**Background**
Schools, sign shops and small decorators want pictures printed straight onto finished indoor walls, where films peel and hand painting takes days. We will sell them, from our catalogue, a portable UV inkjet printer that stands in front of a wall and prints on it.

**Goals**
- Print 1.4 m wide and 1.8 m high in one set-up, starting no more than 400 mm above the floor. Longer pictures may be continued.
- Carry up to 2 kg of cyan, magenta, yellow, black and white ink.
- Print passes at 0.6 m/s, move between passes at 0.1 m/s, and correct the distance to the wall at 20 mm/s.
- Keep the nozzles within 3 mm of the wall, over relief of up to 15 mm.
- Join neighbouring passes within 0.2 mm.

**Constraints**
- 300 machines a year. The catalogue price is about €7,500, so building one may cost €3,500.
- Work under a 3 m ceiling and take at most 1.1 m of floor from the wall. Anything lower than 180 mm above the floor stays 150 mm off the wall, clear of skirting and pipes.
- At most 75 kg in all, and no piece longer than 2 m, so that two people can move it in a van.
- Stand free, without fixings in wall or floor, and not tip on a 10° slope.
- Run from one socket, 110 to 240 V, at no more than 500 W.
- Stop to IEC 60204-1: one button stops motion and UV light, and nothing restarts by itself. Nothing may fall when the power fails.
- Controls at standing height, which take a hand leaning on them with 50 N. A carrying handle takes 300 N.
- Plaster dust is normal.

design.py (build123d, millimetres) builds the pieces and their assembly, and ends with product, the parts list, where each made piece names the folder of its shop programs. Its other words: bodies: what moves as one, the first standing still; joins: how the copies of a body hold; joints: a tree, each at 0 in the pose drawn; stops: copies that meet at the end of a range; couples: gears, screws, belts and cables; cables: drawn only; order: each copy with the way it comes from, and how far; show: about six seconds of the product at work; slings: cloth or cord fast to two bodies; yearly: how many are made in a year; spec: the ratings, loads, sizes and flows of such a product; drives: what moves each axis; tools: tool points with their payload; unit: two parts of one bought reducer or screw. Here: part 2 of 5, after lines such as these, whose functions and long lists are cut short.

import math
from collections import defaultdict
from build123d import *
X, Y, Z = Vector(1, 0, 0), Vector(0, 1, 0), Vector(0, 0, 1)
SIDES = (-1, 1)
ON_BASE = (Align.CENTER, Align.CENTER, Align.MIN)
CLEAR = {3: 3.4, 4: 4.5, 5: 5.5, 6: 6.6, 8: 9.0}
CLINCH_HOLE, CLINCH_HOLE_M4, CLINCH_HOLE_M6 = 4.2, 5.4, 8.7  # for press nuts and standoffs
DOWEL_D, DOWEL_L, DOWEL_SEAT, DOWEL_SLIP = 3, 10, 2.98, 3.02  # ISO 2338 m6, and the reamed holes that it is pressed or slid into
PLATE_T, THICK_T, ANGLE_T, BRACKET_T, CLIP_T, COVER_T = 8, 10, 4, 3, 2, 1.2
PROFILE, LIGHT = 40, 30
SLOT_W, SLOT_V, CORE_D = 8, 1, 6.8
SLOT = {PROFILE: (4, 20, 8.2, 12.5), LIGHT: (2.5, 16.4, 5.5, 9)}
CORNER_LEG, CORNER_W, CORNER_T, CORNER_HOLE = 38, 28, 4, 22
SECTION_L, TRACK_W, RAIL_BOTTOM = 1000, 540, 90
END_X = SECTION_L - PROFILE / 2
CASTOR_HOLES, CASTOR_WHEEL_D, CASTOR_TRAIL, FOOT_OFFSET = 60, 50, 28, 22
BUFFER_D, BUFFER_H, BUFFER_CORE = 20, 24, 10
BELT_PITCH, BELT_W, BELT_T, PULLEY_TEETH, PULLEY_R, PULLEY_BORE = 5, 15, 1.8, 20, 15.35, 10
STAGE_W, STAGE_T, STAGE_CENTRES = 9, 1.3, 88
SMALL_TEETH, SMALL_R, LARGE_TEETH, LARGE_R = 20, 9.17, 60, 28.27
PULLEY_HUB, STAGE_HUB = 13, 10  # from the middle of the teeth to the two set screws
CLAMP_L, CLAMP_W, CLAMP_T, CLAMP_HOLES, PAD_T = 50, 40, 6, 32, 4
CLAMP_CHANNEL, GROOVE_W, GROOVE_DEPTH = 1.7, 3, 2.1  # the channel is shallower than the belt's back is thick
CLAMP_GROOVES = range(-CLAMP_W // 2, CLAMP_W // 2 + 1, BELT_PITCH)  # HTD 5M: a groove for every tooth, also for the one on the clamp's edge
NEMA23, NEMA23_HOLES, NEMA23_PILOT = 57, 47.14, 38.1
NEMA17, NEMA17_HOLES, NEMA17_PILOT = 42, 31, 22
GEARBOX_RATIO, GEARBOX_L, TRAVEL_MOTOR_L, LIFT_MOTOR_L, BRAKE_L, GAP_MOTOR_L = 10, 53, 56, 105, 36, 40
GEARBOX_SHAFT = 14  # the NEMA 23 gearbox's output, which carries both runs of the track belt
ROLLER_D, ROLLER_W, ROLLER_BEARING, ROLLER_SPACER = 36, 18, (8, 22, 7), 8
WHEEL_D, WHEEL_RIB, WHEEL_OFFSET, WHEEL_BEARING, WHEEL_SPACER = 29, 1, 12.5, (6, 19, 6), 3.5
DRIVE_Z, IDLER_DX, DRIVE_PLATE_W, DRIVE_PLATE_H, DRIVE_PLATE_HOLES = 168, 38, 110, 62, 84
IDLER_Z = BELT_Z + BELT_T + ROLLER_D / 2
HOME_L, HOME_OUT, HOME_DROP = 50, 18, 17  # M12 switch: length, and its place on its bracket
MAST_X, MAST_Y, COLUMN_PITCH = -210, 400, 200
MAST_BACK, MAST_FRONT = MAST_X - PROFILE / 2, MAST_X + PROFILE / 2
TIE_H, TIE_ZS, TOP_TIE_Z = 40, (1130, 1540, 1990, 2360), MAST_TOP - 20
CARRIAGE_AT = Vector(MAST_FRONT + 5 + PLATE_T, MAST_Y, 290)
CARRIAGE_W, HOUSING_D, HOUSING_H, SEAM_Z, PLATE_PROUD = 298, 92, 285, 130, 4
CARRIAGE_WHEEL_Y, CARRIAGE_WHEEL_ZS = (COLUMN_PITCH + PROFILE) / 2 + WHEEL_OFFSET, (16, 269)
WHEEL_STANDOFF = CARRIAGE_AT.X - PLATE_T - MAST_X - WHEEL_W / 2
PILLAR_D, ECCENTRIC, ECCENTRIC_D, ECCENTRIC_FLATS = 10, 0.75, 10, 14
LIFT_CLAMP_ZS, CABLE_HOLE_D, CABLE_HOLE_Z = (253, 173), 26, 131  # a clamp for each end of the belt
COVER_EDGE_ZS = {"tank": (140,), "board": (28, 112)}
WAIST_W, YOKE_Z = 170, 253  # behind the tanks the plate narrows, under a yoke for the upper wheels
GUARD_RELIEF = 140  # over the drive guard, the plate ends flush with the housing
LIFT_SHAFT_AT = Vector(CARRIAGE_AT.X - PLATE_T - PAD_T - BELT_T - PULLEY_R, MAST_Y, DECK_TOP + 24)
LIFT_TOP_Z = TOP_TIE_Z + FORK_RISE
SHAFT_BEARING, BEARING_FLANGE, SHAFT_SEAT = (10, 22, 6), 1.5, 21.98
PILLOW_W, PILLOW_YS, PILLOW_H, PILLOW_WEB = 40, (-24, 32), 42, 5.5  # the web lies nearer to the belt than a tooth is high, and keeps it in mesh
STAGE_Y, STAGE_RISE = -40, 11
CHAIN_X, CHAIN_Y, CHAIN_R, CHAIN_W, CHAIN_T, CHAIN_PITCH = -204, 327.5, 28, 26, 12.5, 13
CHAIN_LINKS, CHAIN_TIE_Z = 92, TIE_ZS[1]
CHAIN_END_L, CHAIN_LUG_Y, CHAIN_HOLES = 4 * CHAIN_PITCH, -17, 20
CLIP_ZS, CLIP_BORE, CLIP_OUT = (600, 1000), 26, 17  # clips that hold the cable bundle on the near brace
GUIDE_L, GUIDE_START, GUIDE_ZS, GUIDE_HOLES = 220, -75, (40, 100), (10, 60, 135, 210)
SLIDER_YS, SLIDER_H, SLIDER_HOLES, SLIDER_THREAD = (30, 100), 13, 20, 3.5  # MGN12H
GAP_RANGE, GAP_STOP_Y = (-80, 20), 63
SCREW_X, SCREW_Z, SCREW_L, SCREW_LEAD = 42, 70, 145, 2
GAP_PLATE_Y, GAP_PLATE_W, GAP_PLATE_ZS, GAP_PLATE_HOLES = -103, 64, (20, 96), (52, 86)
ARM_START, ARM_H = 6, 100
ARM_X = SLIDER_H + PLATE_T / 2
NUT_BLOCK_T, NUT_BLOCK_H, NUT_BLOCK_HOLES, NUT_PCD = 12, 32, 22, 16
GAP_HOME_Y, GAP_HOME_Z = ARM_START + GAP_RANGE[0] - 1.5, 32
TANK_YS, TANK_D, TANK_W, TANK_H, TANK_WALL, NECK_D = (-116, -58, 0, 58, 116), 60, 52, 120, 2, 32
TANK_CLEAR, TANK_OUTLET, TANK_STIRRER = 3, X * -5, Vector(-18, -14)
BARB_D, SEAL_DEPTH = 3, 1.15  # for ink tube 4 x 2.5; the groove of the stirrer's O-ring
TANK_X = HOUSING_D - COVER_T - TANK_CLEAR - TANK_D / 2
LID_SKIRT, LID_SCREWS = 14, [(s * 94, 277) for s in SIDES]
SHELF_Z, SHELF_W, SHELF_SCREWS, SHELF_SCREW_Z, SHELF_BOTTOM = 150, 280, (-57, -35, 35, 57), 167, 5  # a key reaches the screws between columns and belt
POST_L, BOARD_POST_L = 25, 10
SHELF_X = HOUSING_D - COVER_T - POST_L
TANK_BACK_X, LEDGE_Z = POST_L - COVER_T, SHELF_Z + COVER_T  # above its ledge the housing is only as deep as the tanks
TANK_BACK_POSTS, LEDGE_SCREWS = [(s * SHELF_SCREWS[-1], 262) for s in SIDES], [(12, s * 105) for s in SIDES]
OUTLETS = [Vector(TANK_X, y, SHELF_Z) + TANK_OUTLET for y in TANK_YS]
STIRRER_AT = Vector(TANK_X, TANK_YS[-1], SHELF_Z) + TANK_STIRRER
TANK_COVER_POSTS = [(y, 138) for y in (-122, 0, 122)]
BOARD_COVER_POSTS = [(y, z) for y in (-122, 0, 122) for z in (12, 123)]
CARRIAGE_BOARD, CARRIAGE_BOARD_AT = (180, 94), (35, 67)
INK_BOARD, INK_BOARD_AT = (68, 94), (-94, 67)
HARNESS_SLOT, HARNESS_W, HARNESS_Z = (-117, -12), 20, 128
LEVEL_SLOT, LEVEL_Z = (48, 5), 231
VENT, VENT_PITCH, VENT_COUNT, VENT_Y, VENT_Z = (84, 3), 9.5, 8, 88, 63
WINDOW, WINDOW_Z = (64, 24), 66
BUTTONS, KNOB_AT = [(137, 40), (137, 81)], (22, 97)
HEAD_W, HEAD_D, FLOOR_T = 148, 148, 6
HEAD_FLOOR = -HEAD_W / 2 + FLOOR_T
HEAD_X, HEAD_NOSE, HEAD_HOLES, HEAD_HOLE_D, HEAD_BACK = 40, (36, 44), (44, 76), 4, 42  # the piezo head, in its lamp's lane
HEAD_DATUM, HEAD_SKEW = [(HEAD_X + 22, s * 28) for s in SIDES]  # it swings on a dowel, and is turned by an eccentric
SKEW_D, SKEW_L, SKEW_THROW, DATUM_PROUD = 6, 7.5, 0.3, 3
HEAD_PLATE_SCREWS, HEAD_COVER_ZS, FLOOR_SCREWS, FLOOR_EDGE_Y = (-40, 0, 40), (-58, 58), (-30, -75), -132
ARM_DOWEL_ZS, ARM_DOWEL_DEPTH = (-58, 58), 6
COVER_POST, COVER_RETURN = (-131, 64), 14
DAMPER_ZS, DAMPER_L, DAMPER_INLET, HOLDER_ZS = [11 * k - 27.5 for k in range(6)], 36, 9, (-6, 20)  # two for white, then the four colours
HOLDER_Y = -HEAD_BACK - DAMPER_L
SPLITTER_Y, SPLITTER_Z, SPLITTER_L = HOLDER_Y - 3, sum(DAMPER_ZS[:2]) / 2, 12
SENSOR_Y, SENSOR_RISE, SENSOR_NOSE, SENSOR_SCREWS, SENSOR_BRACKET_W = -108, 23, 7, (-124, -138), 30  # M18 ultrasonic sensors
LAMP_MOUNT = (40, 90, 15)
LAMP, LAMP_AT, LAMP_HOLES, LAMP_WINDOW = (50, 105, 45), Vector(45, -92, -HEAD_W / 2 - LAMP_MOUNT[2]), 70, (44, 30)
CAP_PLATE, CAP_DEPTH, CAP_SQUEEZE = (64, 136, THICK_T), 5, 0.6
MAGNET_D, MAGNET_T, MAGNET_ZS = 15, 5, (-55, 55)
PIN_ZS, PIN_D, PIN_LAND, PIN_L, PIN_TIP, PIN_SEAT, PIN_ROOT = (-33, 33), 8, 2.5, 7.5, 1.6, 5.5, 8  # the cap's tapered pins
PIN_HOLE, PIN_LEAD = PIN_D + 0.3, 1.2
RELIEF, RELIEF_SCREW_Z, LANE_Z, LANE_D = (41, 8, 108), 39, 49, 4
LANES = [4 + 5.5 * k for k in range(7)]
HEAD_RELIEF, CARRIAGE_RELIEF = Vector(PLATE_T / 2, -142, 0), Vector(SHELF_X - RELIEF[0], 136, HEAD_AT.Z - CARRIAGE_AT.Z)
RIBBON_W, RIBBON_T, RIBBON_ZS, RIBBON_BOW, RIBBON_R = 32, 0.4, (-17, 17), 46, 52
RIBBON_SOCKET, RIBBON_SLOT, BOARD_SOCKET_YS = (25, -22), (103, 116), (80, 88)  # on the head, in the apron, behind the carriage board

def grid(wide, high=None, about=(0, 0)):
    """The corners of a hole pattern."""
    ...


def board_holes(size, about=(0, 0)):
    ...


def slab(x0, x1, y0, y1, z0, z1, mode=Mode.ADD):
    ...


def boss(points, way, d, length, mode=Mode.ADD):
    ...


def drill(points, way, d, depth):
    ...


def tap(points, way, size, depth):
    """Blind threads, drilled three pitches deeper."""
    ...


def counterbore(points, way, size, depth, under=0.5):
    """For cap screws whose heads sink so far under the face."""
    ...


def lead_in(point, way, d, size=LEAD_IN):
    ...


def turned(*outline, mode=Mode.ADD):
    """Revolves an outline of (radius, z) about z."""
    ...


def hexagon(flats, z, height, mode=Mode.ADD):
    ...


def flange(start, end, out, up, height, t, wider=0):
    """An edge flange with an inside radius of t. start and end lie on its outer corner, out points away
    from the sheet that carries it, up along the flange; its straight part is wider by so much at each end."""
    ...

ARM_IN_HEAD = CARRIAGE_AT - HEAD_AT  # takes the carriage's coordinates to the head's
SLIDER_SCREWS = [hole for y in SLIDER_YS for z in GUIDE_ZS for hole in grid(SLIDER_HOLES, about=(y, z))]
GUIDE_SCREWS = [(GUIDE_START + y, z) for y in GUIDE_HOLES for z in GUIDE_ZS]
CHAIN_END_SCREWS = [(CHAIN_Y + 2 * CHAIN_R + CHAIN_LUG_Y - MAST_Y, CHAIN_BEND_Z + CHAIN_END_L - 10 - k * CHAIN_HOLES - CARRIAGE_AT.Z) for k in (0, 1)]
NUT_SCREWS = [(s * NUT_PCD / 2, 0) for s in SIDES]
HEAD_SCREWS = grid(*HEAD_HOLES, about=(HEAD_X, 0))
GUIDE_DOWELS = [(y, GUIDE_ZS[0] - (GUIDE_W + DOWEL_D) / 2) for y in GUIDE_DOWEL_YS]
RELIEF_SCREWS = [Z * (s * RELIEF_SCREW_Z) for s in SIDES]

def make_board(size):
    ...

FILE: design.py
def make_ink_board():
    """Switches the heater, the lamp and the stirrer."""
    return make_board(INK_BOARD)


# Carriage


def make_carriage_plate():
    w, back = CARRIAGE_W / 2, -PLATE_T
    through = lambda holes, d: drill([(back, y, z) for y, z in holes], X, d, PLATE_T)
    with BuildPart() as plate:
        with BuildSketch(Plane.YZ):
            with Locations((0, HOUSING_H / 2)):
                RectangleRounded(CARRIAGE_W, HOUSING_H + 2 * PLATE_PROUD, 3)
            with Locations(*[(s * w, (LEDGE_Z + YOKE_Z) / 2) for s in SIDES]):
                RectangleRounded(CARRIAGE_W - WAIST_W, YOKE_Z - LEDGE_Z, 10, mode=Mode.SUBTRACT)
            with Locations((CHAIN_Y + 2 * CHAIN_R - MAST_Y, CABLE_HOLE_Z)):
                Circle(CABLE_HOLE_D / 2, mode=Mode.SUBTRACT)
            with Locations((0, -PLATE_PROUD)):
                RectangleRounded(GUARD_RELIEF, 2 * PLATE_PROUD, 3, mode=Mode.SUBTRACT)
        extrude(amount=back)
        through(GUIDE_DOWELS, DOWEL_SEAT)
        through([(-CARRIAGE_WHEEL_Y, z) for z in CARRIAGE_WHEEL_ZS] + [(s * CLAMP_HOLES / 2, z) for s in SIDES for z in LIFT_CLAMP_ZS] + [(GAP_STOP_Y, SCREW_Z)], 6)
        through([(CARRIAGE_WHEEL_Y, z - ECCENTRIC) for z in CARRIAGE_WHEEL_ZS], ECCENTRIC_D)
        through(GUIDE_SCREWS, 3)
        through(TANK_BACK_POSTS, CLEAR[3])
        through([(y, SHELF_SCREW_Z) for y in SHELF_SCREWS], CLEAR[4])
        through(CHAIN_END_SCREWS, 4)
        counterbore([(back, GAP_PLATE_Y + THICK_T / 2, z) for z in GAP_PLATE_HOLES], X, 4, PLATE_T)
        for s in SIDES:
            tap([(back / 2, s * w, z) for z in COVER_EDGE_ZS["tank"]], Y * -s, 3, 6)
        tap([(back / 2, -w, z) for z in COVER_EDGE_ZS["board"]], Y, 3, 6)
    return plate.part


def make_eccentric_bush():
    """A hexagon with a spigot."""
    length, r = WHEEL_STANDOFF - WHEEL_SPACER, ECCENTRIC_D / 2 - 0.02
    with BuildPart() as bush:
        hexagon(ECCENTRIC_FLATS, -length, length)
        turned((0, 0), (r, 0), (r, PLATE_T - 1), (r - 0.5, PLATE_T - 0.5), (0, PLATE_T - 0.5))
        drill([(ECCENTRIC, 0, -length)], Z, 6.2, length + PLATE_T)
    return bush.part


def make_gap_motor_plate():
    """Its origin is the screw's axis, on the motor's side."""
    z0, z1 = (z - SCREW_Z for z in GAP_PLATE_ZS)
    with BuildPart() as plate:
        with BuildSketch(Plane.XZ) as outline:
            with Locations((GAP_PLATE_W / 2 - SCREW_X, (z0 + z1) / 2)):
                Rectangle(GAP_PLATE_W, z1 - z0)
            fillet(outline.vertices().group_by(Axis.X)[-1], 4)
        extrude(amount=-THICK_T)
        drill([(0, 0, 0)], Y, NEMA17_PILOT + 0.1, THICK_T)
        lead_in((0, 0, 0), Y, NEMA17_PILOT + 0.1)
        counterbore([(x, THICK_T, z) for x, z in grid(NEMA17_HOLES)], -Y, 3, THICK_T)
        drill([(ARM_X - SCREW_X, 0, GAP_HOME_Z - SCREW_Z)], Y, 12.4, THICK_T)
        tap([(-SCREW_X, THICK_T / 2, z - SCREW_Z) for z in GAP_PLATE_HOLES], X, 4, 10)
    return plate.part


def make_tank_shelf():
    """The tanks stand on it, and the boards hang on its apron."""
    t, w = CLIP_T, SHELF_W / 2
    posts = TANK_COVER_POSTS + BOARD_COVER_POSTS + board_holes(CARRIAGE_BOARD, CARRIAGE_BOARD_AT) + board_holes(INK_BOARD, INK_BOARD_AT)
    with BuildPart() as shelf:
        slab(2 * t, SHELF_X - t, -w, w, SHELF_Z - t, SHELF_Z)
        flange((0, -WAIST_W / 2, SHELF_Z - t), (0, WAIST_W / 2, SHELF_Z - t), -X, Z, 30, t)
        flange((SHELF_X + t, -w, SHELF_Z), (SHELF_X + t, w, SHELF_Z), X, -Z, SHELF_Z - SHELF_BOTTOM, t)
        drill([(0, y, SHELF_SCREW_Z) for y in SHELF_SCREWS], X, CLINCH_HOLE_M4, t)
        slab(0, t, -CLAMP_L / 2, CLAMP_L / 2, LIFT_CLAMP_ZS[1] - 5, LIFT_CLAMP_ZS[1] + 10, Mode.SUBTRACT)  # round the tips of a belt clamp's screws
        drill([Vector(SHELF_X, CARRIAGE_RELIEF.Y, CARRIAGE_RELIEF.Z) + p for p in RELIEF_SCREWS], X, 3.2, t)
        drill([(x, y, SHELF_Z) for x, y in LEDGE_SCREWS], -Z, CLINCH_HOLE, t)
        drill(OUTLETS, -Z, 10.5, t)
        drill([STIRRER_AT], -Z, 20, t)  # the stirrer seals on the tank itself
        drill([(SHELF_X, y, z) for y, z in posts], X, CLINCH_HOLE, t)
        with BuildSketch(Plane.YZ.offset(SHELF_X)):
            with Locations((sum(HARNESS_SLOT) / 2, HARNESS_Z)):
                SlotOverall(HARNESS_SLOT[1] - HARNESS_SLOT[0], HARNESS_W)  # the harness comes through here
            with Locations((sum(RIBBON_SLOT) / 2, CARRIAGE_RELIEF.Z)):
                RectangleRounded(RIBBON_SLOT[1] - RIBBON_SLOT[0], 2 * RIBBON_W + 8, 2)  # and the flat cables here
        extrude(amount=t, mode=Mode.SUBTRACT)
    return shelf.part


def make_tank_back():
    """Closes the tanks' housing behind; its foot lies on the shelf, and is the ledge of the deeper housing below."""
    t, w, x, top = COVER_T, CARRIAGE_W / 2 - 0.3, TANK_BACK_X, HOUSING_H - 2 * COVER_T
    with BuildPart() as back:
        slab(x, x + t, 2 * t - w, w - 2 * t, SHELF_Z + 2 * t, top)
        flange((x + t, 2 * t - w, SHELF_Z), (x + t, w - 2 * t, SHELF_Z), -Z, -X, x + t - 0.5, t, wider=2 * t)
        slab(0, 2 * CLIP_T + 0.5, -WAIST_W / 2 - 1, WAIST_W / 2 + 1, SHELF_Z, LEDGE_Z, Mode.SUBTRACT)  # round the shelf's flange
        for s in SIDES:
            flange((x, s * w, SHELF_Z + 3 * t), (x, s * w, top), Y * s, X, 20, t, wider=t)  # the lid rests on these
        drill([(a, y, SHELF_Z) for a, y in LEDGE_SCREWS], Z, CLEAR[3] + 0.4, t)
        drill([(x, y, z) for y, z in TANK_BACK_POSTS], X, CLINCH_HOLE, t)
    return back.part


def make_tank_cover():
    """Under the ledge its sides run back to the carriage plate."""
    t, w, d, h = COVER_T, CARRIAGE_W / 2 + COVER_T, HOUSING_D, HOUSING_H
    with BuildPart() as cover:
        slab(d - t, d, 2 * t - w, w - 2 * t, SEAM_Z, h - 2 * t)
        for s in SIDES:
            flange((d, s * w, SEAM_Z), (d, s * w, h - 2 * t), Y * s, -X, d - TANK_BACK_X, t)
            slab(-PLATE_T, TANK_BACK_X, s * (w - t), s * w, SEAM_Z, LEDGE_Z)
            drill([(-PLATE_T / 2, s * w, z) for z in COVER_EDGE_ZS["tank"]], Y * -s, CLEAR[3] + 0.4, t)
        drill([(d, y, z) for y, z in TANK_COVER_POSTS], -X, CLEAR[3] + 0.4, t)
        drill([(d, y, z) for y, z in LID_SCREWS], -X, CLINCH_HOLE, t)
        with BuildSketch(Plane.YZ.offset(d)):
            with Locations((0, LEVEL_Z)), GridLocations((TANK_YS[1] - TANK_YS[0]) / 2, 0, 2 * len(TANK_YS), 1):
                SlotOverall(*LEVEL_SLOT, rotation=90)
        extrude(amount=-t, mode=Mode.SUBTRACT)
    return cover.part


def make_tank_lid():
    """Its skirt laps the tank cover and its back, and its holes steady the tanks' necks."""
    t, w, d, h = COVER_T, CARRIAGE_W / 2 + 2 * COVER_T + 0.3, HOUSING_D + COVER_T, HOUSING_H
    back = TANK_BACK_X - t - 0.3
    with BuildPart() as lid:
        slab(back + 2 * t, d - 2 * t, 2 * t - w, w - 2 * t, h - t, h)
        for s, x in zip(SIDES, (back, d)):
            flange((x, 2 * t - w, h), (x, w - 2 * t, h), X * s, -Z, LID_SKIRT, t, wider=1)
            flange((back + 2 * t, s * w, h), (d - 2 * t, s * w, h), Y * s, -Z, LID_SKIRT, t)
        drill([(TANK_X, y, h) for y in TANK_YS], -Z, NECK_D + 2, t)
        drill([(d, y, z) for y, z in LID_SCREWS], -X, CLEAR[3] + 0.4, t)
    return lid.part


def make_board_cover():
    """Open toward the wall, where the arm comes out."""
    t, w, d, h = COVER_T, CARRIAGE_W / 2 + COVER_T, HOUSING_D, SEAM_Z - 0.5
    with BuildPart() as cover:
        slab(d - t, d, 2 * t - w, w - 2 * t, 2 * t, h)
        flange((d, 2 * t - w, 0), (d, w - 2 * t, 0), -Z, -X, d - 0.5, t, wider=1)
        flange((d, -w, 2 * t), (d, -w, h), -Y, -X, d + PLATE_T, t)
        flange((d, w, 2 * t), (d, w, h), Y, -X, 14, t)
        drill([(-PLATE_T / 2, -w, z) for z in COVER_EDGE_ZS["board"]], Y, CLEAR[3] + 0.4, t)
        drill([(d, y, z) for y, z in BOARD_COVER_POSTS], -X, CLEAR[3] + 0.4, t)
        drill([(d, y, z) for y, z in BUTTONS + [KNOB_AT]], -X, 12.2, t)
        with BuildSketch(Plane.YZ.offset(d)):
            with Locations(*[(s * VENT_Y, VENT_Z) for s in SIDES]), GridLocations(VENT_PITCH, 0, VENT_COUNT, 1):
                SlotOverall(*VENT, rotation=90)
            with Locations((0, WINDOW_Z)):
                RectangleRounded(*WINDOW, 1.5)
            with Locations((-12, 30)), GridLocations(9, 0, 4, 1):
                Circle(2)  # the board's lamps show through these
        extrude(amount=-t, mode=Mode.SUBTRACT)
    return cover.part


# Head: its arm, plate, floor and cover are in the head's coordinates


def make_head_arm():
    """Its front edge is milled square, for it sets the nozzles' plane."""
    t, w = PLATE_T, HEAD_W / 2
    shifted = lambda y, z: (y + ARM_IN_HEAD.Y, z + ARM_IN_HEAD.Z)
    start, mid = shifted(ARM_START, SCREW_Z)
    low, high = mid - ARM_H / 2, mid + ARM_H / 2
    with BuildPart() as arm:
        with BuildSketch(Plane.YZ) as outline:
            Polygon((start, low), (-HEAD_D - 30, low), (-HEAD_D, HEAD_FLOOR), (-t, HEAD_FLOOR), (-t, w), (-HEAD_D, w), (-HEAD_D - 30, high), (start, high), align=None)
            fillet(outline.vertices().group_by(Axis.X)[0], 3)
            with Locations((-HEAD_D / 2 + 22, 0)):
                RectangleRounded(44, 76, 10, mode=Mode.SUBTRACT)  # lightening
            with Locations(shifted(GAP_STOP_Y - sum(GAP_RANGE) / 2, SCREW_Z)):
                SlotOverall(GAP_RANGE[1] - GAP_RANGE[0] + PILLAR_D + 0.4, PILLAR_D + 2, mode=Mode.SUBTRACT)  # ends the stroke
        extrude(amount=t / 2, both=True)
        counterbore([(t / 2, *shifted(y, z)) for y, z in SLIDER_SCREWS], -X, 3, t, under=0)
        drill([(t / 2, start + NUT_BLOCK_T / 2, mid + s * NUT_BLOCK_HOLES / 2) for s in SIDES], -X, CLEAR[4], t)
        drill([(t / 2, HOLDER_Y - 18, z) for z in HOLDER_ZS] + [(t / 2, *COVER_POST)], -X, 3, t)
        drill([HEAD_RELIEF + p for p in RELIEF_SCREWS], -X, CLEAR[3], t)
        drill([(0, -t, z) for z in ARM_DOWEL_ZS], -Y, DOWEL_SEAT, ARM_DOWEL_DEPTH + 2)
        tap([(0, -t, z) for z in HEAD_PLATE_SCREWS], -Y, 4, 10)
        tap([(0, y, HEAD_FLOOR) for y in FLOOR_SCREWS + SENSOR_SCREWS], Z, 4, 12)
        tap([(0, y, w) for y in SENSOR_SCREWS], -Z, 4, 12)
    return arm.part


def make_nut_block():
    """Its origin is the screw's axis, on the nut's side."""
    foot = SLIDER_H + PLATE_T - SCREW_X
    with BuildPart() as block:
        slab(foot, 13, 0, NUT_BLOCK_T, -NUT_BLOCK_H / 2, NUT_BLOCK_H / 2)
        drill([(0, 0, 0)], Y, 10.5, NUT_BLOCK_T)
        drill([(x, 0, z) for x, z in NUT_SCREWS], Y, 3, NUT_BLOCK_T)
        tap([(foot, NUT_BLOCK_T / 2, s * NUT_BLOCK_HOLES / 2) for s in SIDES], X, 4, 10)
    return block.part


def make_head_plate():
    """Faces the wall. A hole and a slot take the arm's dowels."""
    t, w = PLATE_T, HEAD_W / 2
    through = lambda holes, d: drill([(x, 0, z) for x, z in holes], -Y, d, t)
    with BuildPart() as plate:
        with BuildSketch(Plane.XZ):
            RectangleRounded(HEAD_W, HEAD_W, 2)
            with Locations((HEAD_X, 0)):
                RectangleRounded(HEAD_NOSE[0] + 1, HEAD_NOSE[1] + 1, 4, mode=Mode.SUBTRACT)
            with Locations((0, ARM_DOWEL_ZS[1])):
                SlotCenterToCenter(2, DOWEL_SLIP, rotation=90, mode=Mode.SUBTRACT)
        extrude(amount=t)
        counterbore([(0, 0, z) for z in HEAD_PLATE_SCREWS], -Y, 4, t)
        through([(0, ARM_DOWEL_ZS[0])], DOWEL_SLIP)
        through(HEAD_SCREWS, 3)
        through([HEAD_DATUM], DOWEL_SEAT)
        through([HEAD_SKEW], SKEW_D)
        drill([(w, -t / 2, HEAD_SKEW[1])], -X, 3, w - HEAD_SKEW[0])  # for the set screw that locks the eccentric
        through([(HEAD_X, z) for z in PIN_ZS], PIN_HOLE)
        for z in PIN_ZS:
            lead_in((HEAD_X, 0, z), -Y, PIN_HOLE, PIN_LEAD)
        drill([(HEAD_X, 0, z) for z in MAGNET_ZS], -Y, MAGNET_D + 0.1, MAGNET_T)
        for s in SIDES:
            tap([(s * w, -t / 2, z) for z in HEAD_COVER_ZS], X * -s, 3, 6)
    return plate.part


def make_skew_eccentric():
    """Turned by its slot, it swings the head 0.3 degrees each way, to lay the nozzle rows square to the scan."""
    r = SKEW_D / 2 - 0.015
    with BuildPart() as eccentric:
        turned((0, -SKEW_L), (r - 0.3, -SKEW_L), (r, 0.3 - SKEW_L), (r, 0), (0, 0))
        boss([(SKEW_THROW, 0, 0)], Z, DOWEL_D - 0.02, DATUM_PROUD)
        slab(-r, r, -0.5, 0.5, -SKEW_L, 1 - SKEW_L, Mode.SUBTRACT)
    return eccentric.part


def make_head_floor():
    w = HEAD_W / 2
    with BuildPart() as floor:
        slab(-w, w, -HEAD_D, -PLATE_T - 0.3, -w, HEAD_FLOOR)
        drill([(0, y, -w) for y in FLOOR_SCREWS + SENSOR_SCREWS], Z, CLEAR[4], FLOOR_T)
        drill([(LAMP_AT.X, LAMP_AT.Y + s * LAMP_HOLES / 2, -w) for s in SIDES], Z, CLEAR[4], FLOOR_T)
        for s in SIDES:
            tap([(s * w, FLOOR_EDGE_Y, HEAD_FLOOR - FLOOR_T / 2)], X * -s, 3, 6)
    return floor.part


def make_lamp_mount():
    with BuildPart() as mount:
        Box(*LAMP_MOUNT, align=ON_BASE)
        drill([Y * (s * LAMP_HOLES / 2) for s in SIDES], Z, CLEAR[4], LAMP_MOUNT[2])
    return mount.part


def make_head_cover():
    """A notch passes the upper sensor, so that the cover lifts off alone."""
    t, w, notch = COVER_T, HEAD_W / 2 + COVER_T, SENSOR_BRACKET_W / 2 + 1
    with BuildPart() as cover:
        slab(2 * t - w, w - 2 * t, -HEAD_D, -0.5, w - t, w)
        slab(-notch, notch, -HEAD_D, SENSOR_Y + SENSOR_NOSE + 1, w - t, w, Mode.SUBTRACT)
        for s in SIDES:
            flange((s * w, -HEAD_D, w), (s * w, -0.5, w), X * s, -Z, 2 * w - t, t)
            drill([(s * w, -PLATE_T / 2, z) for z in HEAD_COVER_ZS] + [(s * w, FLOOR_EDGE_Y, HEAD_FLOOR - FLOOR_T / 2)], X * -s, CLEAR[3], t)
        flange((w, -HEAD_D - 2 * t, t - w), (w, -HEAD_D - 2 * t, w - 2 * t), -Y, -X, COVER_RETURN, t)
        drill([(w, *COVER_POST)], -X, CLEAR[3] + 0.4, t)
        with BuildSketch(Plane.YZ):
            with Locations((-HEAD_D / 2, 0)), GridLocations(VENT_PITCH + 3, 0, VENT_COUNT, 1):
                SlotOverall(*VENT, rotation=90)
        extrude(amount=w, both=True, mode=Mode.SUBTRACT)
    return cover.part


def make_strain_relief():
    """Tubes and leads snap into its lanes."""
    w, t, h = RELIEF
    with BuildPart() as relief:
        with BuildSketch(Plane.XZ):
            with Locations((w / 2, 0)):
                Rectangle(w, h)
                RectangleRounded(w - 14, 2 * RIBBON_W, 5, mode=Mode.SUBTRACT)
            with Locations((w, 0)):
                Rectangle(2 * RIBBON_T, 2 * RIBBON_W + 4, mode=Mode.SUBTRACT)
            for s in SIDES:
                with Locations(*[(x, s * LANE_Z) for x in LANES]):
                    Circle(LANE_D / 2, mode=Mode.SUBTRACT)
                    with Locations((0, s * LANE_D)):
                        Rectangle(LANE_D - 1, 2 * LANE_D, mode=Mode.SUBTRACT)
        extrude(amount=t / 2, both=True)
        for x, way in ((0, X), (w, -X)):
            drill([X * x + p for p in RELIEF_SCREWS], way, 2.3, 11)  # pilots for tapping screws 2.9
    return relief.part


def make_cable_keeper():
    with BuildPart() as keeper:
        with BuildSketch():
            RectangleRounded(2 * RELIEF_SCREW_Z + 10, RELIEF[1] + 2, 2)
        extrude(amount=CLIP_T)
        drill([X * (s * RELIEF_SCREW_Z) for s in SIDES], Z, 3.2, CLIP_T)
    return keeper.part


def make_damper_holder():
    """Its foot lies on x = 0."""
    t, h = COVER_T, DAMPER_ZS[-1] + 5
    with BuildPart() as holder:
        slab(0, t, -26, -2 * t, -h, h)
        flange((0, 0, -h), (0, 0, h), Y, X, 36, t)
        drill([(0, -18, z) for z in HOLDER_ZS], X, CLEAR[3], t)
    return holder.part


def make_sensor_bracket():
    t, w = BRACKET_T, SENSOR_BRACKET_W / 2
    with BuildPart() as bracket:
        slab(-w, w, SENSOR_SCREWS[1] - SENSOR_Y - 7, -2 * t, 0, t)
        flange((-w, 0, 0), (w, 0, 0), Y, Z, SENSOR_RISE + w, t)
        drill([(0, y - SENSOR_Y, 0) for y in SENSOR_SCREWS], Z, CLEAR[4], t)
        drill([(0, 0, SENSOR_RISE)], -Y, 18.4, t)
    return bracket.part


def make_capping_plate():
    """Its pins lead it onto the head plate, and its magnets hold it."""
    with BuildPart() as plate:
        with BuildSketch():
            RectangleRounded(*CAP_PLATE[:2], 8)
        extrude(amount=CAP_PLATE[2])
        with BuildSketch():
            RectangleRounded(*HEAD_NOSE, 4)
        extrude(amount=CAP_DEPTH, mode=Mode.SUBTRACT)
        drill([(0, z, 0) for z in MAGNET_ZS], Z, MAGNET_D + 0.1, MAGNET_T)
        drill([(0, z, 0) for z in PIN_ZS], Z, PIN_SEAT, CAP_PLATE[2])
        for z in PIN_ZS:
            lead_in((0, z, 0), Z, PIN_SEAT)
        drill([(0, 0, CAP_DEPTH)], Z, 5, CAP_PLATE[2] - CAP_DEPTH)
    return plate.part


def make_cap_pin():
    """It finds its hole from 4.5 aside, and has centred the cap before the lip touches."""
    r, root = PIN_D / 2, PIN_SEAT / 2 + 0.04
    with BuildPart() as pin:
        turned((0, -PIN_ROOT), (root - 0.4, -PIN_ROOT), (root, 0.4 - PIN_ROOT), (root, 0), (r, 0), (r, PIN_LAND), (PIN_TIP / 2, PIN_L), (0, PIN_L))
    return pin.part

# Fasteners and bearings


def make_screw(standard, d, length):
    tip = min(0.12 * d, 0.6)
    with BuildPart() as screw:
        shank = [(0, -length), (d / 2 - tip, -length), (d / 2, tip - length), (d / 2, 0)]
        if standard == "ISO4762":
            r, key = {3: (2.75, 2.5), 4: (3.5, 3), 5: (4.25, 4), 6: (5, 5), 8: (6.5, 6)}[d]
            turned(*shank, (r, 0), (r, 0.9 * d), (r - 0.1 * d, d), (0, d))
            hexagon(key, d, -0.55 * d, Mode.SUBTRACT)
        elif standard == "ISO7380":
            (r, key), h = {3: (2.85, 2), 4: (3.8, 2.5), 6: (5.25, 4), 8: (7, 5)}[d], 0.55 * d
            turned(*shank, (r, 0), (r, 0.15 * h), (0.9 * r, 0.4 * h), (0.62 * key, h), (0, h))
            hexagon(key, h, -0.6 * h, Mode.SUBTRACT)
        else:
            turned(*shank, (0, 0))
            hexagon(d / 2, 0, -0.4 * d, Mode.SUBTRACT)
    return screw.part


def make_tapping_screw(length):
    with BuildPart() as screw:
        turned((0, -length), (0.3, -length), (1.45, 2.32 - length), (1.45, 0), (2.75, 0), (2.75, 1.39), (1.8, 2.41), (0, 2.41))
    return screw.part


def make_dowel():
    r = DOWEL_D / 2
    with BuildPart() as dowel:
        turned((0, 0), (r - 0.3, 0), (r, 0.3), (r, DOWEL_L - 0.3), (r - 0.3, DOWEL_L), (0, DOWEL_L))
    return dowel.part


def make_cover_post():
    length = (HEAD_W - PLATE_T) / 2
    with BuildPart() as post:
        hexagon(5.5, 0, length)
        boss([(0, 0, 0)], -Z, 3, 6)
        drill([(0, 0, length)], -Z, 3, 8)
    return post.part


def make_nut(d, flats, height, collar=0):
    with BuildPart() as nut:
        hexagon(flats, 0, height)
        if collar:
            turned((0, height), (0.47 * flats, height), (0.4 * flats, height + collar), (0, height + collar))
        drill([(0, 0, 0)], Z, d, height + collar)
    return nut.part


def make_ring(bore, d, z0, z1):
    with BuildPart() as ring:
        turned((bore / 2, z0), (d / 2, z0), (d / 2, z1), (bore / 2, z1))
    return ring.part


def make_slot_nut():
    """Hammer nut for slot 8; z = 0 bears under the lips. The spring ring on its neck holds it where it is put, in an upright slot too."""
    with BuildPart() as nut:
        with BuildSketch():
            Circle(7.75)
            Rectangle(16, SLOT_W - 0.2, mode=Mode.INTERSECT)
        extrude(amount=-3)
        Cylinder(SLOT_W / 2 - 0.15, 2.2, align=ON_BASE)
        boss([(0, 0, 0.4)], Z, SLOT_W + 0.06, 0.8)
        drill([(0, 0, -3)], Z, 6, 6)
    return nut.part


def make_press_nut(d, hole, across, high):
    with BuildPart() as nut:
        turned((d / 2, -0.9), (hole / 2, -0.9), (hole / 2, 0), (across / 2, 0), (across / 2, high), (d / 2, high))
    return nut.part


def make_earth_lug():
    with BuildPart() as lug:
        Cylinder(4, 0.8, align=ON_BASE)
        slab(-9, 0, -1.8, 1.8, 0, 0.8)
        boss([(-7, 0, 2)], -X, 4, 9)
        drill([(0, 0, 0)], Z, 4.3, 0.8)
    return lug.part


def make_earth_stud():
    with BuildPart() as stud:
        turned((0, 0), (4.5, 0), (4.5, 0.8), (2, 0.8), (2, 10), (0, 10))
    return stud.part


def make_o_ring(bore, cord):
    with BuildPart() as ring:
        Torus((bore + cord) / 2, cord / 2)
    return ring.part


def make_rod(d, length):
    with BuildPart() as rod:
        Cylinder(d / 2, length, align=ON_BASE)
    return rod.part


def race(bearing):
    """The diameter at which a bearing's rings part."""
    return bearing[0] + 0.32 * (bearing[1] - bearing[0])


def make_inner_ring(bearing):
    return make_ring(bearing[0], race(bearing), 0, bearing[2])


def make_outer_ring(bearing):
    return make_ring(race(bearing) + 0.02, bearing[1], 0, bearing[2])


def make_flanged_ring():
    bore, r, w = race(SHAFT_BEARING) / 2 + 0.3, SHAFT_BEARING[1] / 2, SHAFT_BEARING[2]
    with BuildPart() as ring:
        turned((bore, 0), (r, 0), (r, w - BEARING_FLANGE), (r + 1.5, w - BEARING_FLANGE), (r + 1.5, w), (bore, w))
    return ring.part


# Bought for the frame


def make_corner_bracket():
    leg, t = CORNER_LEG, CORNER_T
    with BuildPart() as bracket:
        with BuildSketch(Plane.XZ):
            Polygon((0, 0), (leg, 0), (leg, t), (t, leg), (0, leg), align=None)
        extrude(amount=CORNER_W / 2, both=True)
        slab(t, leg, 3 - CORNER_W / 2, CORNER_W / 2 - 3, t, leg, Mode.SUBTRACT)
        for face in (Plane.XY, Plane((0, 0, 0), x_dir=Z, z_dir=X)):
            with BuildSketch(face):
                with Locations((19, 0)):
                    SlotCenterToCenter(9, CLEAR[6])
            extrude(amount=t, mode=Mode.SUBTRACT)
    return bracket.part


def make_castor_plate():
    with BuildPart() as plate:
        with BuildSketch():
            RectangleRounded(CASTOR_HOLES + 16, PROFILE, 5)
            with Locations(*[(s * CASTOR_HOLES / 2, 0) for s in SIDES]):
                Circle(CLEAR[6] / 2, mode=Mode.SUBTRACT)
        extrude(amount=-3)
        boss([(0, 0, -3)], -Z, 36, 6)
    return plate.part


def make_castor_fork():
    axle = CASTOR_WHEEL_D / 2 - RAIL_BOTTOM
    with BuildPart() as fork:
        with BuildSketch(Plane.XZ):
            Polygon((-14, -14), (20, -14), (CASTOR_TRAIL + 9, axle + 4), (CASTOR_TRAIL + 5, axle - 8), (CASTOR_TRAIL - 7, axle - 8), (-14, -36), align=None)
        extrude(amount=14, both=True)
        slab(-11.5, 60, -11.5, 11.5, -RAIL_BOTTOM, -16.5, Mode.SUBTRACT)
        boss([(0, 0, -9)], -Z, 32, 5)
        boss([(CASTOR_TRAIL, -15, axle)], Y, 8, 30)
        slab(-FOOT_OFFSET - 9, -14, -9, 9, -36, -26)
        drill([(-FOOT_OFFSET, 0, -36)], Z, 10, 10)
    return fork.part


def make_castor_wheel():
    r = CASTOR_WHEEL_D / 2
    with BuildPart() as wheel:
        turned((4.1, -11), (8, -11), (9, -8), (r - 8, -8), (r - 7, -10.5), (r - 3, -10.5), (r, -6), (r, 6), (r - 3, 10.5), (r - 7, 10.5), (r - 8, 8), (9, 8), (8, 11), (4.1, 11))
    return wheel.part


def make_levelling_foot():
    with BuildPart() as foot:
        turned((0, 0), (17, 0), (17, 4), (8, 11), (5, 12), (5, RAIL_BOTTOM - 18), (0, RAIL_BOTTOM - 18))
        hexagon(14, 13, 7)
        hexagon(14, RAIL_BOTTOM - 41, 5)  # its lock nut is drawn in one with it
    return foot.part


def make_buffer():
    return make_ring(BUFFER_CORE, BUFFER_D, 2, BUFFER_H - 0.5)


def make_buffer_core():
    """The screw clamps this steel bush; the rubber round it takes the knock."""
    r, foot = BUFFER_CORE / 2, BUFFER_D / 2 - 1
    with BuildPart() as core:
        turned((3.2, 0), (foot, 0), (foot, 2), (r, 2), (r, BUFFER_H), (3.2, BUFFER_H))
    return core.part


def make_cable_clip():
    """On a profile's face, with the slot along x; a quarter turn locks its foot under the lips."""
    lip = SLOT[PROFILE][0]
    with BuildPart() as clip:
        with BuildSketch(Plane.XY.offset(-lip)):
            Circle(7)
            Rectangle(SLOT_W - 0.4, 14, mode=Mode.INTERSECT)
        extrude(amount=-2)
        boss([(0, 0, -lip)], Z, SLOT_W - 0.4, lip)
        slab(-4, 4, -9, 9, 0, 4)
        boss([(-4, 0, CLIP_OUT)], X, CLIP_BORE + 3, 8)
        drill([(-4, 0, CLIP_OUT)], X, CLIP_BORE, 8)
    return clip.part


def make_cable_bush():
    r = CABLE_HOLE_D / 2 - 0.1
    with BuildPart() as bush:
        turned((r - 1.5, -1), (r + 1.5, -1), (r + 1.5, 0), (r, 0), (r, PLATE_T + 0.1), (r + 0.5, PLATE_T + 0.1), (r - 0.4, PLATE_T + 2.5), (r - 1.5, PLATE_T + 2.5))
    return bush.part


def make_edge_strip():
    """Lines the harness slot; the sheet lies from z = 0 to CLIP_T."""
    length = HARNESS_SLOT[1] - HARNESS_SLOT[0]
    with BuildPart() as strip:
        for over, z, high in ((4, -0.8, 0.8), (0, 0, CLIP_T), (4, CLIP_T, 0.8)):
            with BuildSketch(Plane.XY.offset(z)):
                SlotOverall(length + over, HARNESS_W + over)
                SlotOverall(length - 1.6, HARNESS_W - 1.6, mode=Mode.SUBTRACT)
            extrude(amount=high)
    return strip.part


def make_home_switch():
    """Its sensing face is z = 0."""
    with BuildPart() as switch:
        turned((0, 0), (5.5, 0), (6, 0.5), (6, HOME_L), (3, HOME_L), (2.5, HOME_L + 5), (0, HOME_L + 5))
    return switch.part


# Belts and pulleys; the belts' teeth are drawn only in the track's clamps


def make_pulley(r, teeth, width, bore, flange_r, hub=None, boss_to=0):
    """Teeth about z = 0; the hub, with set screws along x and y, lies toward +z."""
    with BuildPart() as pulley:
        with BuildSketch():
            Circle(r)
            with PolarLocations(r * (1 - 0.7 / teeth), teeth):
                Circle(1.9 * r / teeth, mode=Mode.SUBTRACT)
        extrude(amount=width / 2, both=True)
        if flange_r:
            for s in SIDES:
                boss([(0, 0, s * width / 2)], Z * s, 2 * flange_r, 1)
        if boss_to:
            boss([(0, 0, 0)], Z, race(SHAFT_BEARING) - 0.5, boss_to)
        if hub:
            boss([(0, 0, width / 2)], Z, bore + 15, hub + 3.5 - width / 2)
            for way in (X, Y):
                drill([(0, 0, hub)], way, 4, 20)
        drill([(0, 0, -width)], Z, bore, 60)
    return pulley.part


def make_drive_pulley():
    return make_pulley(PULLEY_R, PULLEY_TEETH, BELT_W + 1, PULLEY_BORE, 18, PULLEY_HUB)


def make_gearbox_pulley():
    return make_pulley(PULLEY_R, PULLEY_TEETH, BELT_W + 1, GEARBOX_SHAFT, 18, PULLEY_HUB)


def make_top_pulley():
    return make_pulley(PULLEY_R, PULLEY_TEETH, BELT_W + 1, 12.2, 18)


def make_motor_pulley():
    return make_pulley(SMALL_R, SMALL_TEETH, STAGE_W + 1, 8, 12, STAGE_HUB)


def make_large_pulley():
    return make_pulley(LARGE_R, LARGE_TEETH, STAGE_W + 2, PULLEY_BORE, 0, STAGE_HUB, PILLOW_YS[0] - BEARING_FLANGE - STAGE_Y)


def make_track_belt():
    with BuildPart() as belt:
        Box(2 * END_X + CLAMP_W + 6, BELT_W, BELT_T, align=ON_BASE)
        with BuildSketch(Plane.XZ):
            with Locations(*[(s * END_X + x, -0.3) for s in SIDES for x in CLAMP_GROOVES]):
                SlotOverall(3.4, GROOVE_W, rotation=90)
        extrude(amount=BELT_W / 2, both=True)
    return belt.part


def make_track_belt_loop():
    """The stretch of the track belt that is lifted over the drive pulley. It is drawn with the trolley."""
    drop, r = DRIVE_Z - IDLER_Z, ROLLER_D / 2
    wrap = math.atan2(drop, IDLER_DX) + math.asin((r + BELT_T + PULLEY_R) / math.hypot(IDLER_DX, drop))
    on_idler = lambda o, a: ((r + o) * math.sin(a) - IDLER_DX, -drop - (r + o) * math.cos(a))
    on_pulley = lambda o, a: (-(PULLEY_R + BELT_T - o) * math.sin(a), (PULLEY_R + BELT_T - o) * math.cos(a))
    leave = math.acos((r - 0.1) / (r + BELT_T))
    with BuildPart() as loop:
        with BuildSketch(Plane.XZ):
            with BuildLine():
                for o in (0, BELT_T):
                    ThreePointArc(on_idler(o, leave), on_idler(o, (leave + wrap) / 2), on_idler(o, wrap))
                    Line(on_idler(o, wrap), on_pulley(o, wrap))
                    ThreePointArc(on_pulley(o, wrap), on_pulley(o, wrap / 2), on_pulley(o, 0))
                Line(on_idler(0, leave), on_idler(BELT_T, leave))
                Line(on_pulley(0, 0), on_pulley(BELT_T, 0))
            make_face()
            mirror(about=Plane.YZ)
        extrude(amount=BELT_W / 2, both=True)
    return loop.part


def make_closed_belt(r0, r1, centres, width, t):
    """Round two pulleys on the x axis."""
    lean = math.acos((r0 - r1) / centres)
    with BuildPart() as belt:
        for o, mode in ((t, Mode.ADD), (0, Mode.SUBTRACT)):
            a, b = [[(x + (r + o) * math.cos(lean), s * (r + o) * math.sin(lean)) for s in SIDES] for x, r in ((0, r0), (centres, r1))]
            with BuildSketch():
                with BuildLine():
                    ThreePointArc(a[0], (-r0 - o, 0), a[1])
                    Line(a[1], b[1])
                    ThreePointArc(b[1], (centres + r1 + o, 0), b[0])
                    Line(b[0], a[0])
                make_face()
            extrude(amount=width / 2, both=True, mode=mode)
    return belt.part


def make_lift_belt():
    """An open belt with an end in each of the carriage's clamps. It is drawn closed, and stays with the mast."""
    return make_closed_belt(PULLEY_R, PULLEY_R, LIFT_TOP_Z - LIFT_SHAFT_AT.Z, BELT_W, BELT_T)


def make_stage_belt():
    return make_closed_belt(SMALL_R, LARGE_R, STAGE_CENTRES, STAGE_W, STAGE_T)


# Motors: the mounting face is z = 0, the shaft points to +z


def motor_section(size, corner):
    with BuildSketch() as section:
        Rectangle(size, size)
        chamfer(section.vertices(), corner)
    return section.sketch


def make_stator(size, length, rotor_d, shaft_d, pilot, holes, screw):
    """A NEMA 23 motor has a flange with through holes, a NEMA 17 motor tapped ones."""
    with BuildPart() as stator:
        extrude(motor_section(size, 4), -length)
        boss([(0, 0, 0)], Z, pilot, 1.6)
        if size == NEMA23:
            with Locations(*[(x * 1.12, y * 1.12, -length) for x, y in grid(holes)]):
                Box(17, 17, length - 5, align=ON_BASE, mode=Mode.SUBTRACT)
        drill([(x, y, 0) for x, y in grid(holes)], -Z, screw, 5)
        drill([(0, 0, -10)], -Z, rotor_d + 0.4, length - 20)
        drill([(0, 0, 2)], -Z, shaft_d + 0.1, length + 2)
    return stator.part


def make_rotor(length, rotor_d, shaft_d, reach, tail=0):
    with BuildPart() as rotor:
        boss([(0, 0, -length - tail)], Z, shaft_d, length + tail + reach)
        boss([(0, 0, -10.1)], -Z, rotor_d, length - 20.2)
        slab(shaft_d / 2 - 0.5, shaft_d, -shaft_d, shaft_d, 4, reach, Mode.SUBTRACT)
    return rotor.part


def make_lift_motor():
    return make_stator(NEMA23, LIFT_MOTOR_L, 38, 8, NEMA23_PILOT, NEMA23_HOLES, 5.2)


def make_lift_rotor():
    return make_rotor(LIFT_MOTOR_L, 38, 8, 21, BRAKE_L + 12)


def make_lift_brake():
    with BuildPart() as brake:
        turned((4.1, 0), (28, 0), (28, -8), (26, -8), (26, -12), (28, -12), (28, -BRAKE_L), (4.1, -BRAKE_L))
    return brake.part


def make_lift_encoder():
    with BuildPart() as encoder:
        extrude(motor_section(NEMA23 - 3, 14), -20)
        drill([(0, 0, 0)], -Z, 8.2, 13)
    return encoder.part


def make_travel_motor():
    with BuildPart() as stator:
        extrude(motor_section(NEMA23, 8), -TRAVEL_MOTOR_L)
        drill([(0, 0, -10)], -Z, 38.4, TRAVEL_MOTOR_L - 20)
        drill([(0, 0, 0)], -Z, 8.1, TRAVEL_MOTOR_L)
    return stator.part


def make_travel_rotor():
    return make_rotor(TRAVEL_MOTOR_L, 38, 8, 34)


def make_travel_gearbox():
    with BuildPart() as gearbox:
        extrude(motor_section(NEMA23, 3), -12)
        extrude(motor_section(NEMA23, 3).moved(Pos(Z=-GEARBOX_L)), 10)
        boss([(0, 0, 0)], -Z, NEMA23 - 3, GEARBOX_L)
        boss([(0, 0, 0)], Z, NEMA23_PILOT, 2)
        drill([(x, y, 0) for x, y in grid(NEMA23_HOLES)], -Z, 5, 10)
        drill([(0, 0, 2)], -Z, GEARBOX_SHAFT + 0.1, GEARBOX_L + 2)
        drill([(0, 0, -14)], -Z, 40.2, 17)
    return gearbox.part


def make_travel_output():
    with BuildPart() as output:
        boss([(0, 0, -14.1)], -Z, 40, 16.8)
        boss([(0, 0, -15)], Z, GEARBOX_SHAFT, 45)
        slab(GEARBOX_SHAFT / 2 - 0.5, GEARBOX_SHAFT, -6, 6, 4, 30, Mode.SUBTRACT)
        drill([(0, 0, -31)], Z, 8.4, 13)  # the motor's pinion runs in here
    return output.part


def make_gap_motor():
    """Its own thrust bearings carry the lead screw, which is the rotor's shaft; they are left undrawn."""
    return make_stator(NEMA17, GAP_MOTOR_L, 26, 8, NEMA17_PILOT, NEMA17_HOLES, 3)


def make_gap_rotor():
    return make_ring(8, 26, 10.1 - GAP_MOTOR_L, -10.1)


def make_lead_screw():
    """Its Tr8x2 thread is left plain."""
    with BuildPart() as screw:
        turned((0, -GAP_MOTOR_L), (4, -GAP_MOTOR_L), (4, SCREW_L - 1), (3, SCREW_L), (0, SCREW_L))
    return screw.part


def make_lead_nut():
    with BuildPart() as nut:
        turned((4.05, -3.5), (11, -3.5), (11, 0), (5.1, 0), (5.1, 10), (4.05, 10))
        drill([way * (s * NUT_PCD / 2) for way in (X, Y) for s in SIDES], -Z, 3.5, 3.5)
    return nut.part


def guide_section(play):
    """MGN12, on z = 0."""
    half = [(6, 0), (6, 4.2), (5, 5.2), (6, 6.2), (6, 8 + play)]
    with BuildSketch(Plane.XZ) as section:
        Polygon(*[(x + play, z) for x, z in half], *[(-x - play, z) for x, z in half[::-1]], align=None)
    return section.sketch


def make_guide_rail():
    with BuildPart() as rail:
        extrude(guide_section(0), GUIDE_L, dir=Y)
        drill([(0, y, 0) for y in GUIDE_HOLES], Z, 3.5, 8)  # the unused holes are left off
        drill([(0, y, 3.5) for y in GUIDE_HOLES], Z, 6, 4.5)
    return rail.part


def make_guide_block():
    with BuildPart() as block:
        slab(-13.5, 13.5, -16.2, 16.2, 3, SLIDER_H)
        slab(-13, 13, -22.7, 22.7, 3, SLIDER_H - 0.5)
        extrude(guide_section(0.03), 25, both=True, mode=Mode.SUBTRACT)
        drill([(x, y, SLIDER_H) for x, y in grid(SLIDER_HOLES)], -Z, 3, SLIDER_THREAD)
    return block.part


# Drag chain: its origin is the middle of the bend


def chain_run(y, length):
    slab(-CHAIN_W / 2, CHAIN_W / 2, y - CHAIN_T / 2, y + CHAIN_T / 2, 0, length)
    slab(-10, 10, y - 5, y + 5, 0, length, Mode.SUBTRACT)
    with Locations(*[(0, y, z + CHAIN_PITCH / 2) for z in range(0, length, CHAIN_PITCH)]):
        Box(20, CHAIN_T, CHAIN_PITCH - 6, mode=Mode.SUBTRACT)
    with Locations(*[(s * CHAIN_W / 2, y, z) for s in SIDES for z in range(CHAIN_PITCH, length, CHAIN_PITCH)]):
        Box(2.4, CHAIN_T, 2, mode=Mode.SUBTRACT)


def make_drag_chain():
    """The hanging run and the bend stay with the mast, and the harness alone follows the carriage."""
    length, back = CHAIN_LINKS * CHAIN_PITCH, MAST_BACK - CHAIN_X
    with BuildPart() as chain:
        chain_run(-CHAIN_R, length)
        with BuildSketch():
            with Locations((0, CHAIN_R)):
                Rectangle(CHAIN_W, CHAIN_T)
                Rectangle(20, 10, mode=Mode.SUBTRACT)
        revolve(axis=Axis((0, 0, 0), -X), revolution_arc=180)
        slab(back, -10, -CHAIN_R - CHAIN_T / 2, CHAIN_T / 2 - CHAIN_R, length - 8, length - 1)
        slab(back, back + 4, -CHAIN_R - CHAIN_T / 2, CHAIN_T / 2 - CHAIN_R, length - 8, length + TIE_H)
        drill([(back, -CHAIN_R, length + (TIE_H + s * CHAIN_HOLES) / 2) for s in SIDES], X, CLEAR[4], 4)
    return chain.part


def make_chain_end():
    face = CARRIAGE_AT.X - PLATE_T - CHAIN_X
    with BuildPart() as end:
        chain_run(CHAIN_R, CHAIN_END_L)
        slab(10, face, CHAIN_R - CHAIN_T / 2, CHAIN_R + CHAIN_T / 2, CHAIN_END_L - 40, CHAIN_END_L)
        slab(face - 4, face, CHAIN_R + CHAIN_LUG_Y - 7, CHAIN_R, CHAIN_END_L - 40, CHAIN_END_L)
        slab(-CHAIN_W, CHAIN_W, 0, 2 * CHAIN_R, 0, 0.3, Mode.SUBTRACT)
        drill([(face, CHAIN_R + CHAIN_LUG_Y, CHAIN_END_L - 10 - k * CHAIN_HOLES) for k in (0, 1)], -X, CLEAR[4], 4)
    return end.part


# Ink and heads


def make_tank(stirred=False):
    with BuildPart() as tank:
        with BuildSketch():
            RectangleRounded(TANK_D, TANK_W, 5)
        extrude(amount=TANK_H)
        boss([(0, 0, TANK_H)], Z, NECK_D, 34)
        boss([TANK_OUTLET], -Z, 10, 9)
        boss([TANK_OUTLET], -Z, BARB_D, 18)
        with BuildSketch(Plane.XY.offset(TANK_WALL)):
            RectangleRounded(TANK_D - 2 * TANK_WALL, TANK_W - 2 * TANK_WALL, 3)
        extrude(amount=TANK_H - 2 * TANK_WALL, mode=Mode.SUBTRACT)
        drill([(0, 0, TANK_H - TANK_WALL)], Z, NECK_D - 2 * TANK_WALL, 40)
        drill([TANK_OUTLET + Z * TANK_WALL], -Z, 1.8, 20)
        if stirred:
            boss([TANK_STIRRER], Z, 16, 8)
            drill([TANK_STIRRER], Z, 10, 8)
    return tank.part


def make_tank_cap():
    with BuildPart() as cap:
        turned((NECK_D / 2, 0), (21, 0), (21, 19), (18, 22), (10, 22), (10, 21), (0.8, 21), (0.8, 17), (NECK_D / 2, 17))
        with PolarLocations(21.4, 18):
            Cylinder(1.2, 16, align=ON_BASE, mode=Mode.SUBTRACT)
    return cap.part


def make_stirrer():
    with BuildPart() as stirrer:
        turned((0, -22), (9, -22), (9, 0), (7.1, 0), (7.1, -SEAL_DEPTH), (5, -SEAL_DEPTH), (5, 10), (1.5, 10), (1.5, 50), (0, 50))
        slab(-4, 4, -0.6, 0.6, 16, 50)
    return stirrer.part


def make_print_head():
    """Nozzles at y = 0, ink stems toward -y, the flat cables' sockets on +x; its flange has a datum hole and a datum slot."""
    (x, y), (datum_x, datum_z) = RIBBON_SOCKET, (HEAD_DATUM[0] - HEAD_X, HEAD_DATUM[1])
    with BuildPart() as head:
        with BuildSketch(Plane.XZ):
            RectangleRounded(*HEAD_NOSE, 4)
        extrude(amount=PLATE_T)
        slab(-28, 28, -PLATE_T - 4, -PLATE_T, -43, 43)
        slab(-22, 22, -34, -PLATE_T - 4, -32, 32)
        slab(22, 28, -34, -16, -34.5, 34.5)
        boss([(0, -34, z) for z in DAMPER_ZS], -Y, 3, 16)
        drill([(a, -PLATE_T, z) for a, z in grid(*HEAD_HOLES)], -Y, HEAD_HOLE_D, 4)
        with BuildSketch(Plane.XZ.offset(PLATE_T)):
            with Locations((datum_x, datum_z)):
                Circle(DOWEL_SLIP / 2)
            with Locations((datum_x, HEAD_SKEW[1])):
                SlotCenterToCenter(2, DOWEL_SLIP, rotation=90)
        extrude(amount=4, mode=Mode.SUBTRACT)
        for z in RIBBON_ZS:
            slab(x - RIBBON_T / 2 + 0.02, x + RIBBON_T / 2 - 0.02, -34, y, z - RIBBON_W / 2, z + RIBBON_W / 2, Mode.SUBTRACT)
    return head.part


def make_head_heater():
    with BuildPart() as heater:
        slab(-25, -22, -32, -14, -22, 22)
    return heater.part


def make_damper():
    """The tanks stand above the nozzles, so its valve opens only while the head draws ink."""
    with BuildPart() as damper:
        with BuildSketch() as outline:
            with Locations((0, -DAMPER_L / 2)):
                Rectangle(36, DAMPER_L)
            fillet(outline.vertices(), 8)
        extrude(amount=4.5, both=True)
        drill([(0, -20, s * 4.5) for s in SIDES[1:]], -Z, 24, 1)
        boss([(DAMPER_INLET, -DAMPER_L + 1, 0)], -Y, BARB_D, 10)
        drill([(0, 0, 0)], -Y, 3, 9)
    return damper.part


def make_ink_splitter():
    """Shares the white ink between two dampers; it pushes onto their barbs."""
    half = DAMPER_ZS[1] - SPLITTER_Z
    with BuildPart() as splitter:
        slab(-4, 4, -SPLITTER_L, 0, -half - 4, half + 4)
        boss([(0, -SPLITTER_L, 0)], -Y, BARB_D, 8)
        drill([(0, 0, s * half) for s in SIDES], -Y, BARB_D, 7)
    return splitter.part


def make_flat_cable():
    """From the head's socket to the carriage board's, in the head's coordinates. Between the strain reliefs it bows out:
    212 long over a span of 104 to 204, so that it is never taut and never bent under R 18."""
    socket, end = (HEAD_X + RIBBON_SOCKET[0], RIBBON_SOCKET[1]), BOARD_SOCKET_YS[0] + ARM_IN_HEAD.Y
    near, far, board = HEAD_RELIEF.X + RELIEF[0] - RIBBON_T / 2, SHELF_X + ARM_IN_HEAD.X - RIBBON_T / 2, SHELF_X + BOARD_POST_L - 2 + ARM_IN_HEAD.X
    y0, y1, slot = HEAD_RELIEF.Y, CARRIAGE_RELIEF.Y + ARM_IN_HEAD.Y, RIBBON_SLOT[1] + ARM_IN_HEAD.Y
    inside = [socket, (socket[0], y0 + 50), (near, y0 + 12), (near, y0)]
    bow = [(near, y0), (near, y0 - 32), (near + RIBBON_BOW, y0 - 70), (near + RIBBON_BOW, y1 + 70), (far, y1 + 32), (far, y1)]
    behind = [(far, y1), (far, slot - 5), (board, slot - 20), (board, end)]
    with BuildPart() as cable:
        with BuildSketch():
            with BuildLine():
                for corners, radius in ((inside, 12), (bow, RIBBON_R), (behind, 8)):
                    FilletPolyline(*corners, radius=radius)
                offset(amount=RIBBON_T / 2, kind=Kind.INTERSECTION)
            make_face()
            with Locations((socket[0], socket[1] + 1), (board, end - 1)):
                Rectangle(2, 2, mode=Mode.SUBTRACT)
        extrude(amount=RIBBON_W / 2, both=True)
    return cable.part


def make_uv_lamp():
    """Hangs under z = 0, its window toward +y."""
    w, l, h = LAMP
    with BuildPart() as lamp:
        with BuildSketch(Plane.XZ):
            with Locations((0, -h / 2)):
                RectangleRounded(w, h, 3)
        extrude(amount=l / 2, both=True)
        add(make_lamp_window(), mode=Mode.SUBTRACT)
        with Locations(*[(s * w / 2, -10, z) for s in SIDES for z in range(-36, -7, 7)]):
            Box(4, 64, 3, mode=Mode.SUBTRACT)
        drill([(0, s * LAMP_HOLES / 2, 0) for s in SIDES], -Z, 4, 11)
    return lamp.part


def make_lamp_window():
    with BuildPart() as window:
        with Locations((0, LAMP[1] / 2 - 1, -LAMP[2] / 2)):
            Box(LAMP_WINDOW[0], 2, LAMP_WINDOW[1])
    return window.part


def make_lamp_knob():
    with BuildPart() as knob:
        turned((0, 0), (8, 0), (8, 22), (6, 34), (0, 34))
    return knob.part


def make_sensor():
    """z = 0 is its bracket's front; it looks toward +z."""
    with BuildPart() as sensor:
        turned((0, -66), (6, -66), (6, -58), (9, -58), (9, SENSOR_NOSE), (7.5, SENSOR_NOSE), (7.5, SENSOR_NOSE - 1), (0, SENSOR_NOSE - 1))
    return sensor.part


def make_plug(thread, length):
    """A round plug whose ring screws over z = 0 to 6."""
    r = thread / 2
    with BuildPart() as plug:
        turned((r, 0), (r + 1.5, 0), (r + 1.5, 9), (r, 10), (r, length - 8), (r - 3, length), (0, length), (0, 6), (r, 6))
    return plug.part


def make_cap_rubber():
    """Its thin lip stands proud of the plate, and lands inside the head's face."""
    with BuildPart() as rubber:
        with BuildSketch(Plane.XY.offset(2)):
            RectangleRounded(HEAD_NOSE[0] - 0.2, HEAD_NOSE[1] - 0.2, 3.9)
        extrude(amount=CAP_DEPTH - 2)
        with BuildSketch(Plane.XY.offset(2)):
            RectangleRounded(HEAD_NOSE[0] - 4, HEAD_NOSE[1] - 4, 3)
            RectangleRounded(HEAD_NOSE[0] - 5.6, HEAD_NOSE[1] - 5.6, 2.2, mode=Mode.SUBTRACT)
        extrude(amount=-2 - CAP_SQUEEZE)
        drill([(0, 0, 2)], Z, 3, CAP_DEPTH)
    return rubber.part


def make_cap_port():
    """An open elbow, which lets air by and no light."""
    with BuildPart() as port:
        hexagon(9, 0, 10)
        boss([(0, 0, 0)], -Z, 5, 4)
        boss([(0, 0, 6)], Y, 6, 15)
        drill([(0, 0, -4)], Z, 2.5, 11.5)
        drill([(0, -1, 6)], Y, 2.2, 16)
        drill([(0, 15, 6)], -Y, 4.2, 8)
    return port.part


def make_syringe():
    """Its hose is left off, and its plunger is drawn in one with it."""
    with BuildPart() as syringe:
        turned((0, -92), (2, -92), (2, -84), (11, -80), (11, 5), (16, 5), (16, 7), (5, 7), (5, 20), (11, 20), (11, 22), (0, 22))
        slab(-16, 16, 11, 16, 5, 7, Mode.SUBTRACT)
        slab(-16, 16, -16, -11, 5, 7, Mode.SUBTRACT)
    return syringe.part


def make_syringe_clip():
    """About the syringe's axis, with its pad toward -y."""
    with BuildPart() as clip:
        Cylinder(12.5, 10)
        slab(-12, 12, -14, -11.5, -15, 5)
        Cylinder(10.98, 10, mode=Mode.SUBTRACT)
        slab(-9, 9, 0, 13, -5, 5, Mode.SUBTRACT)
    return clip.part
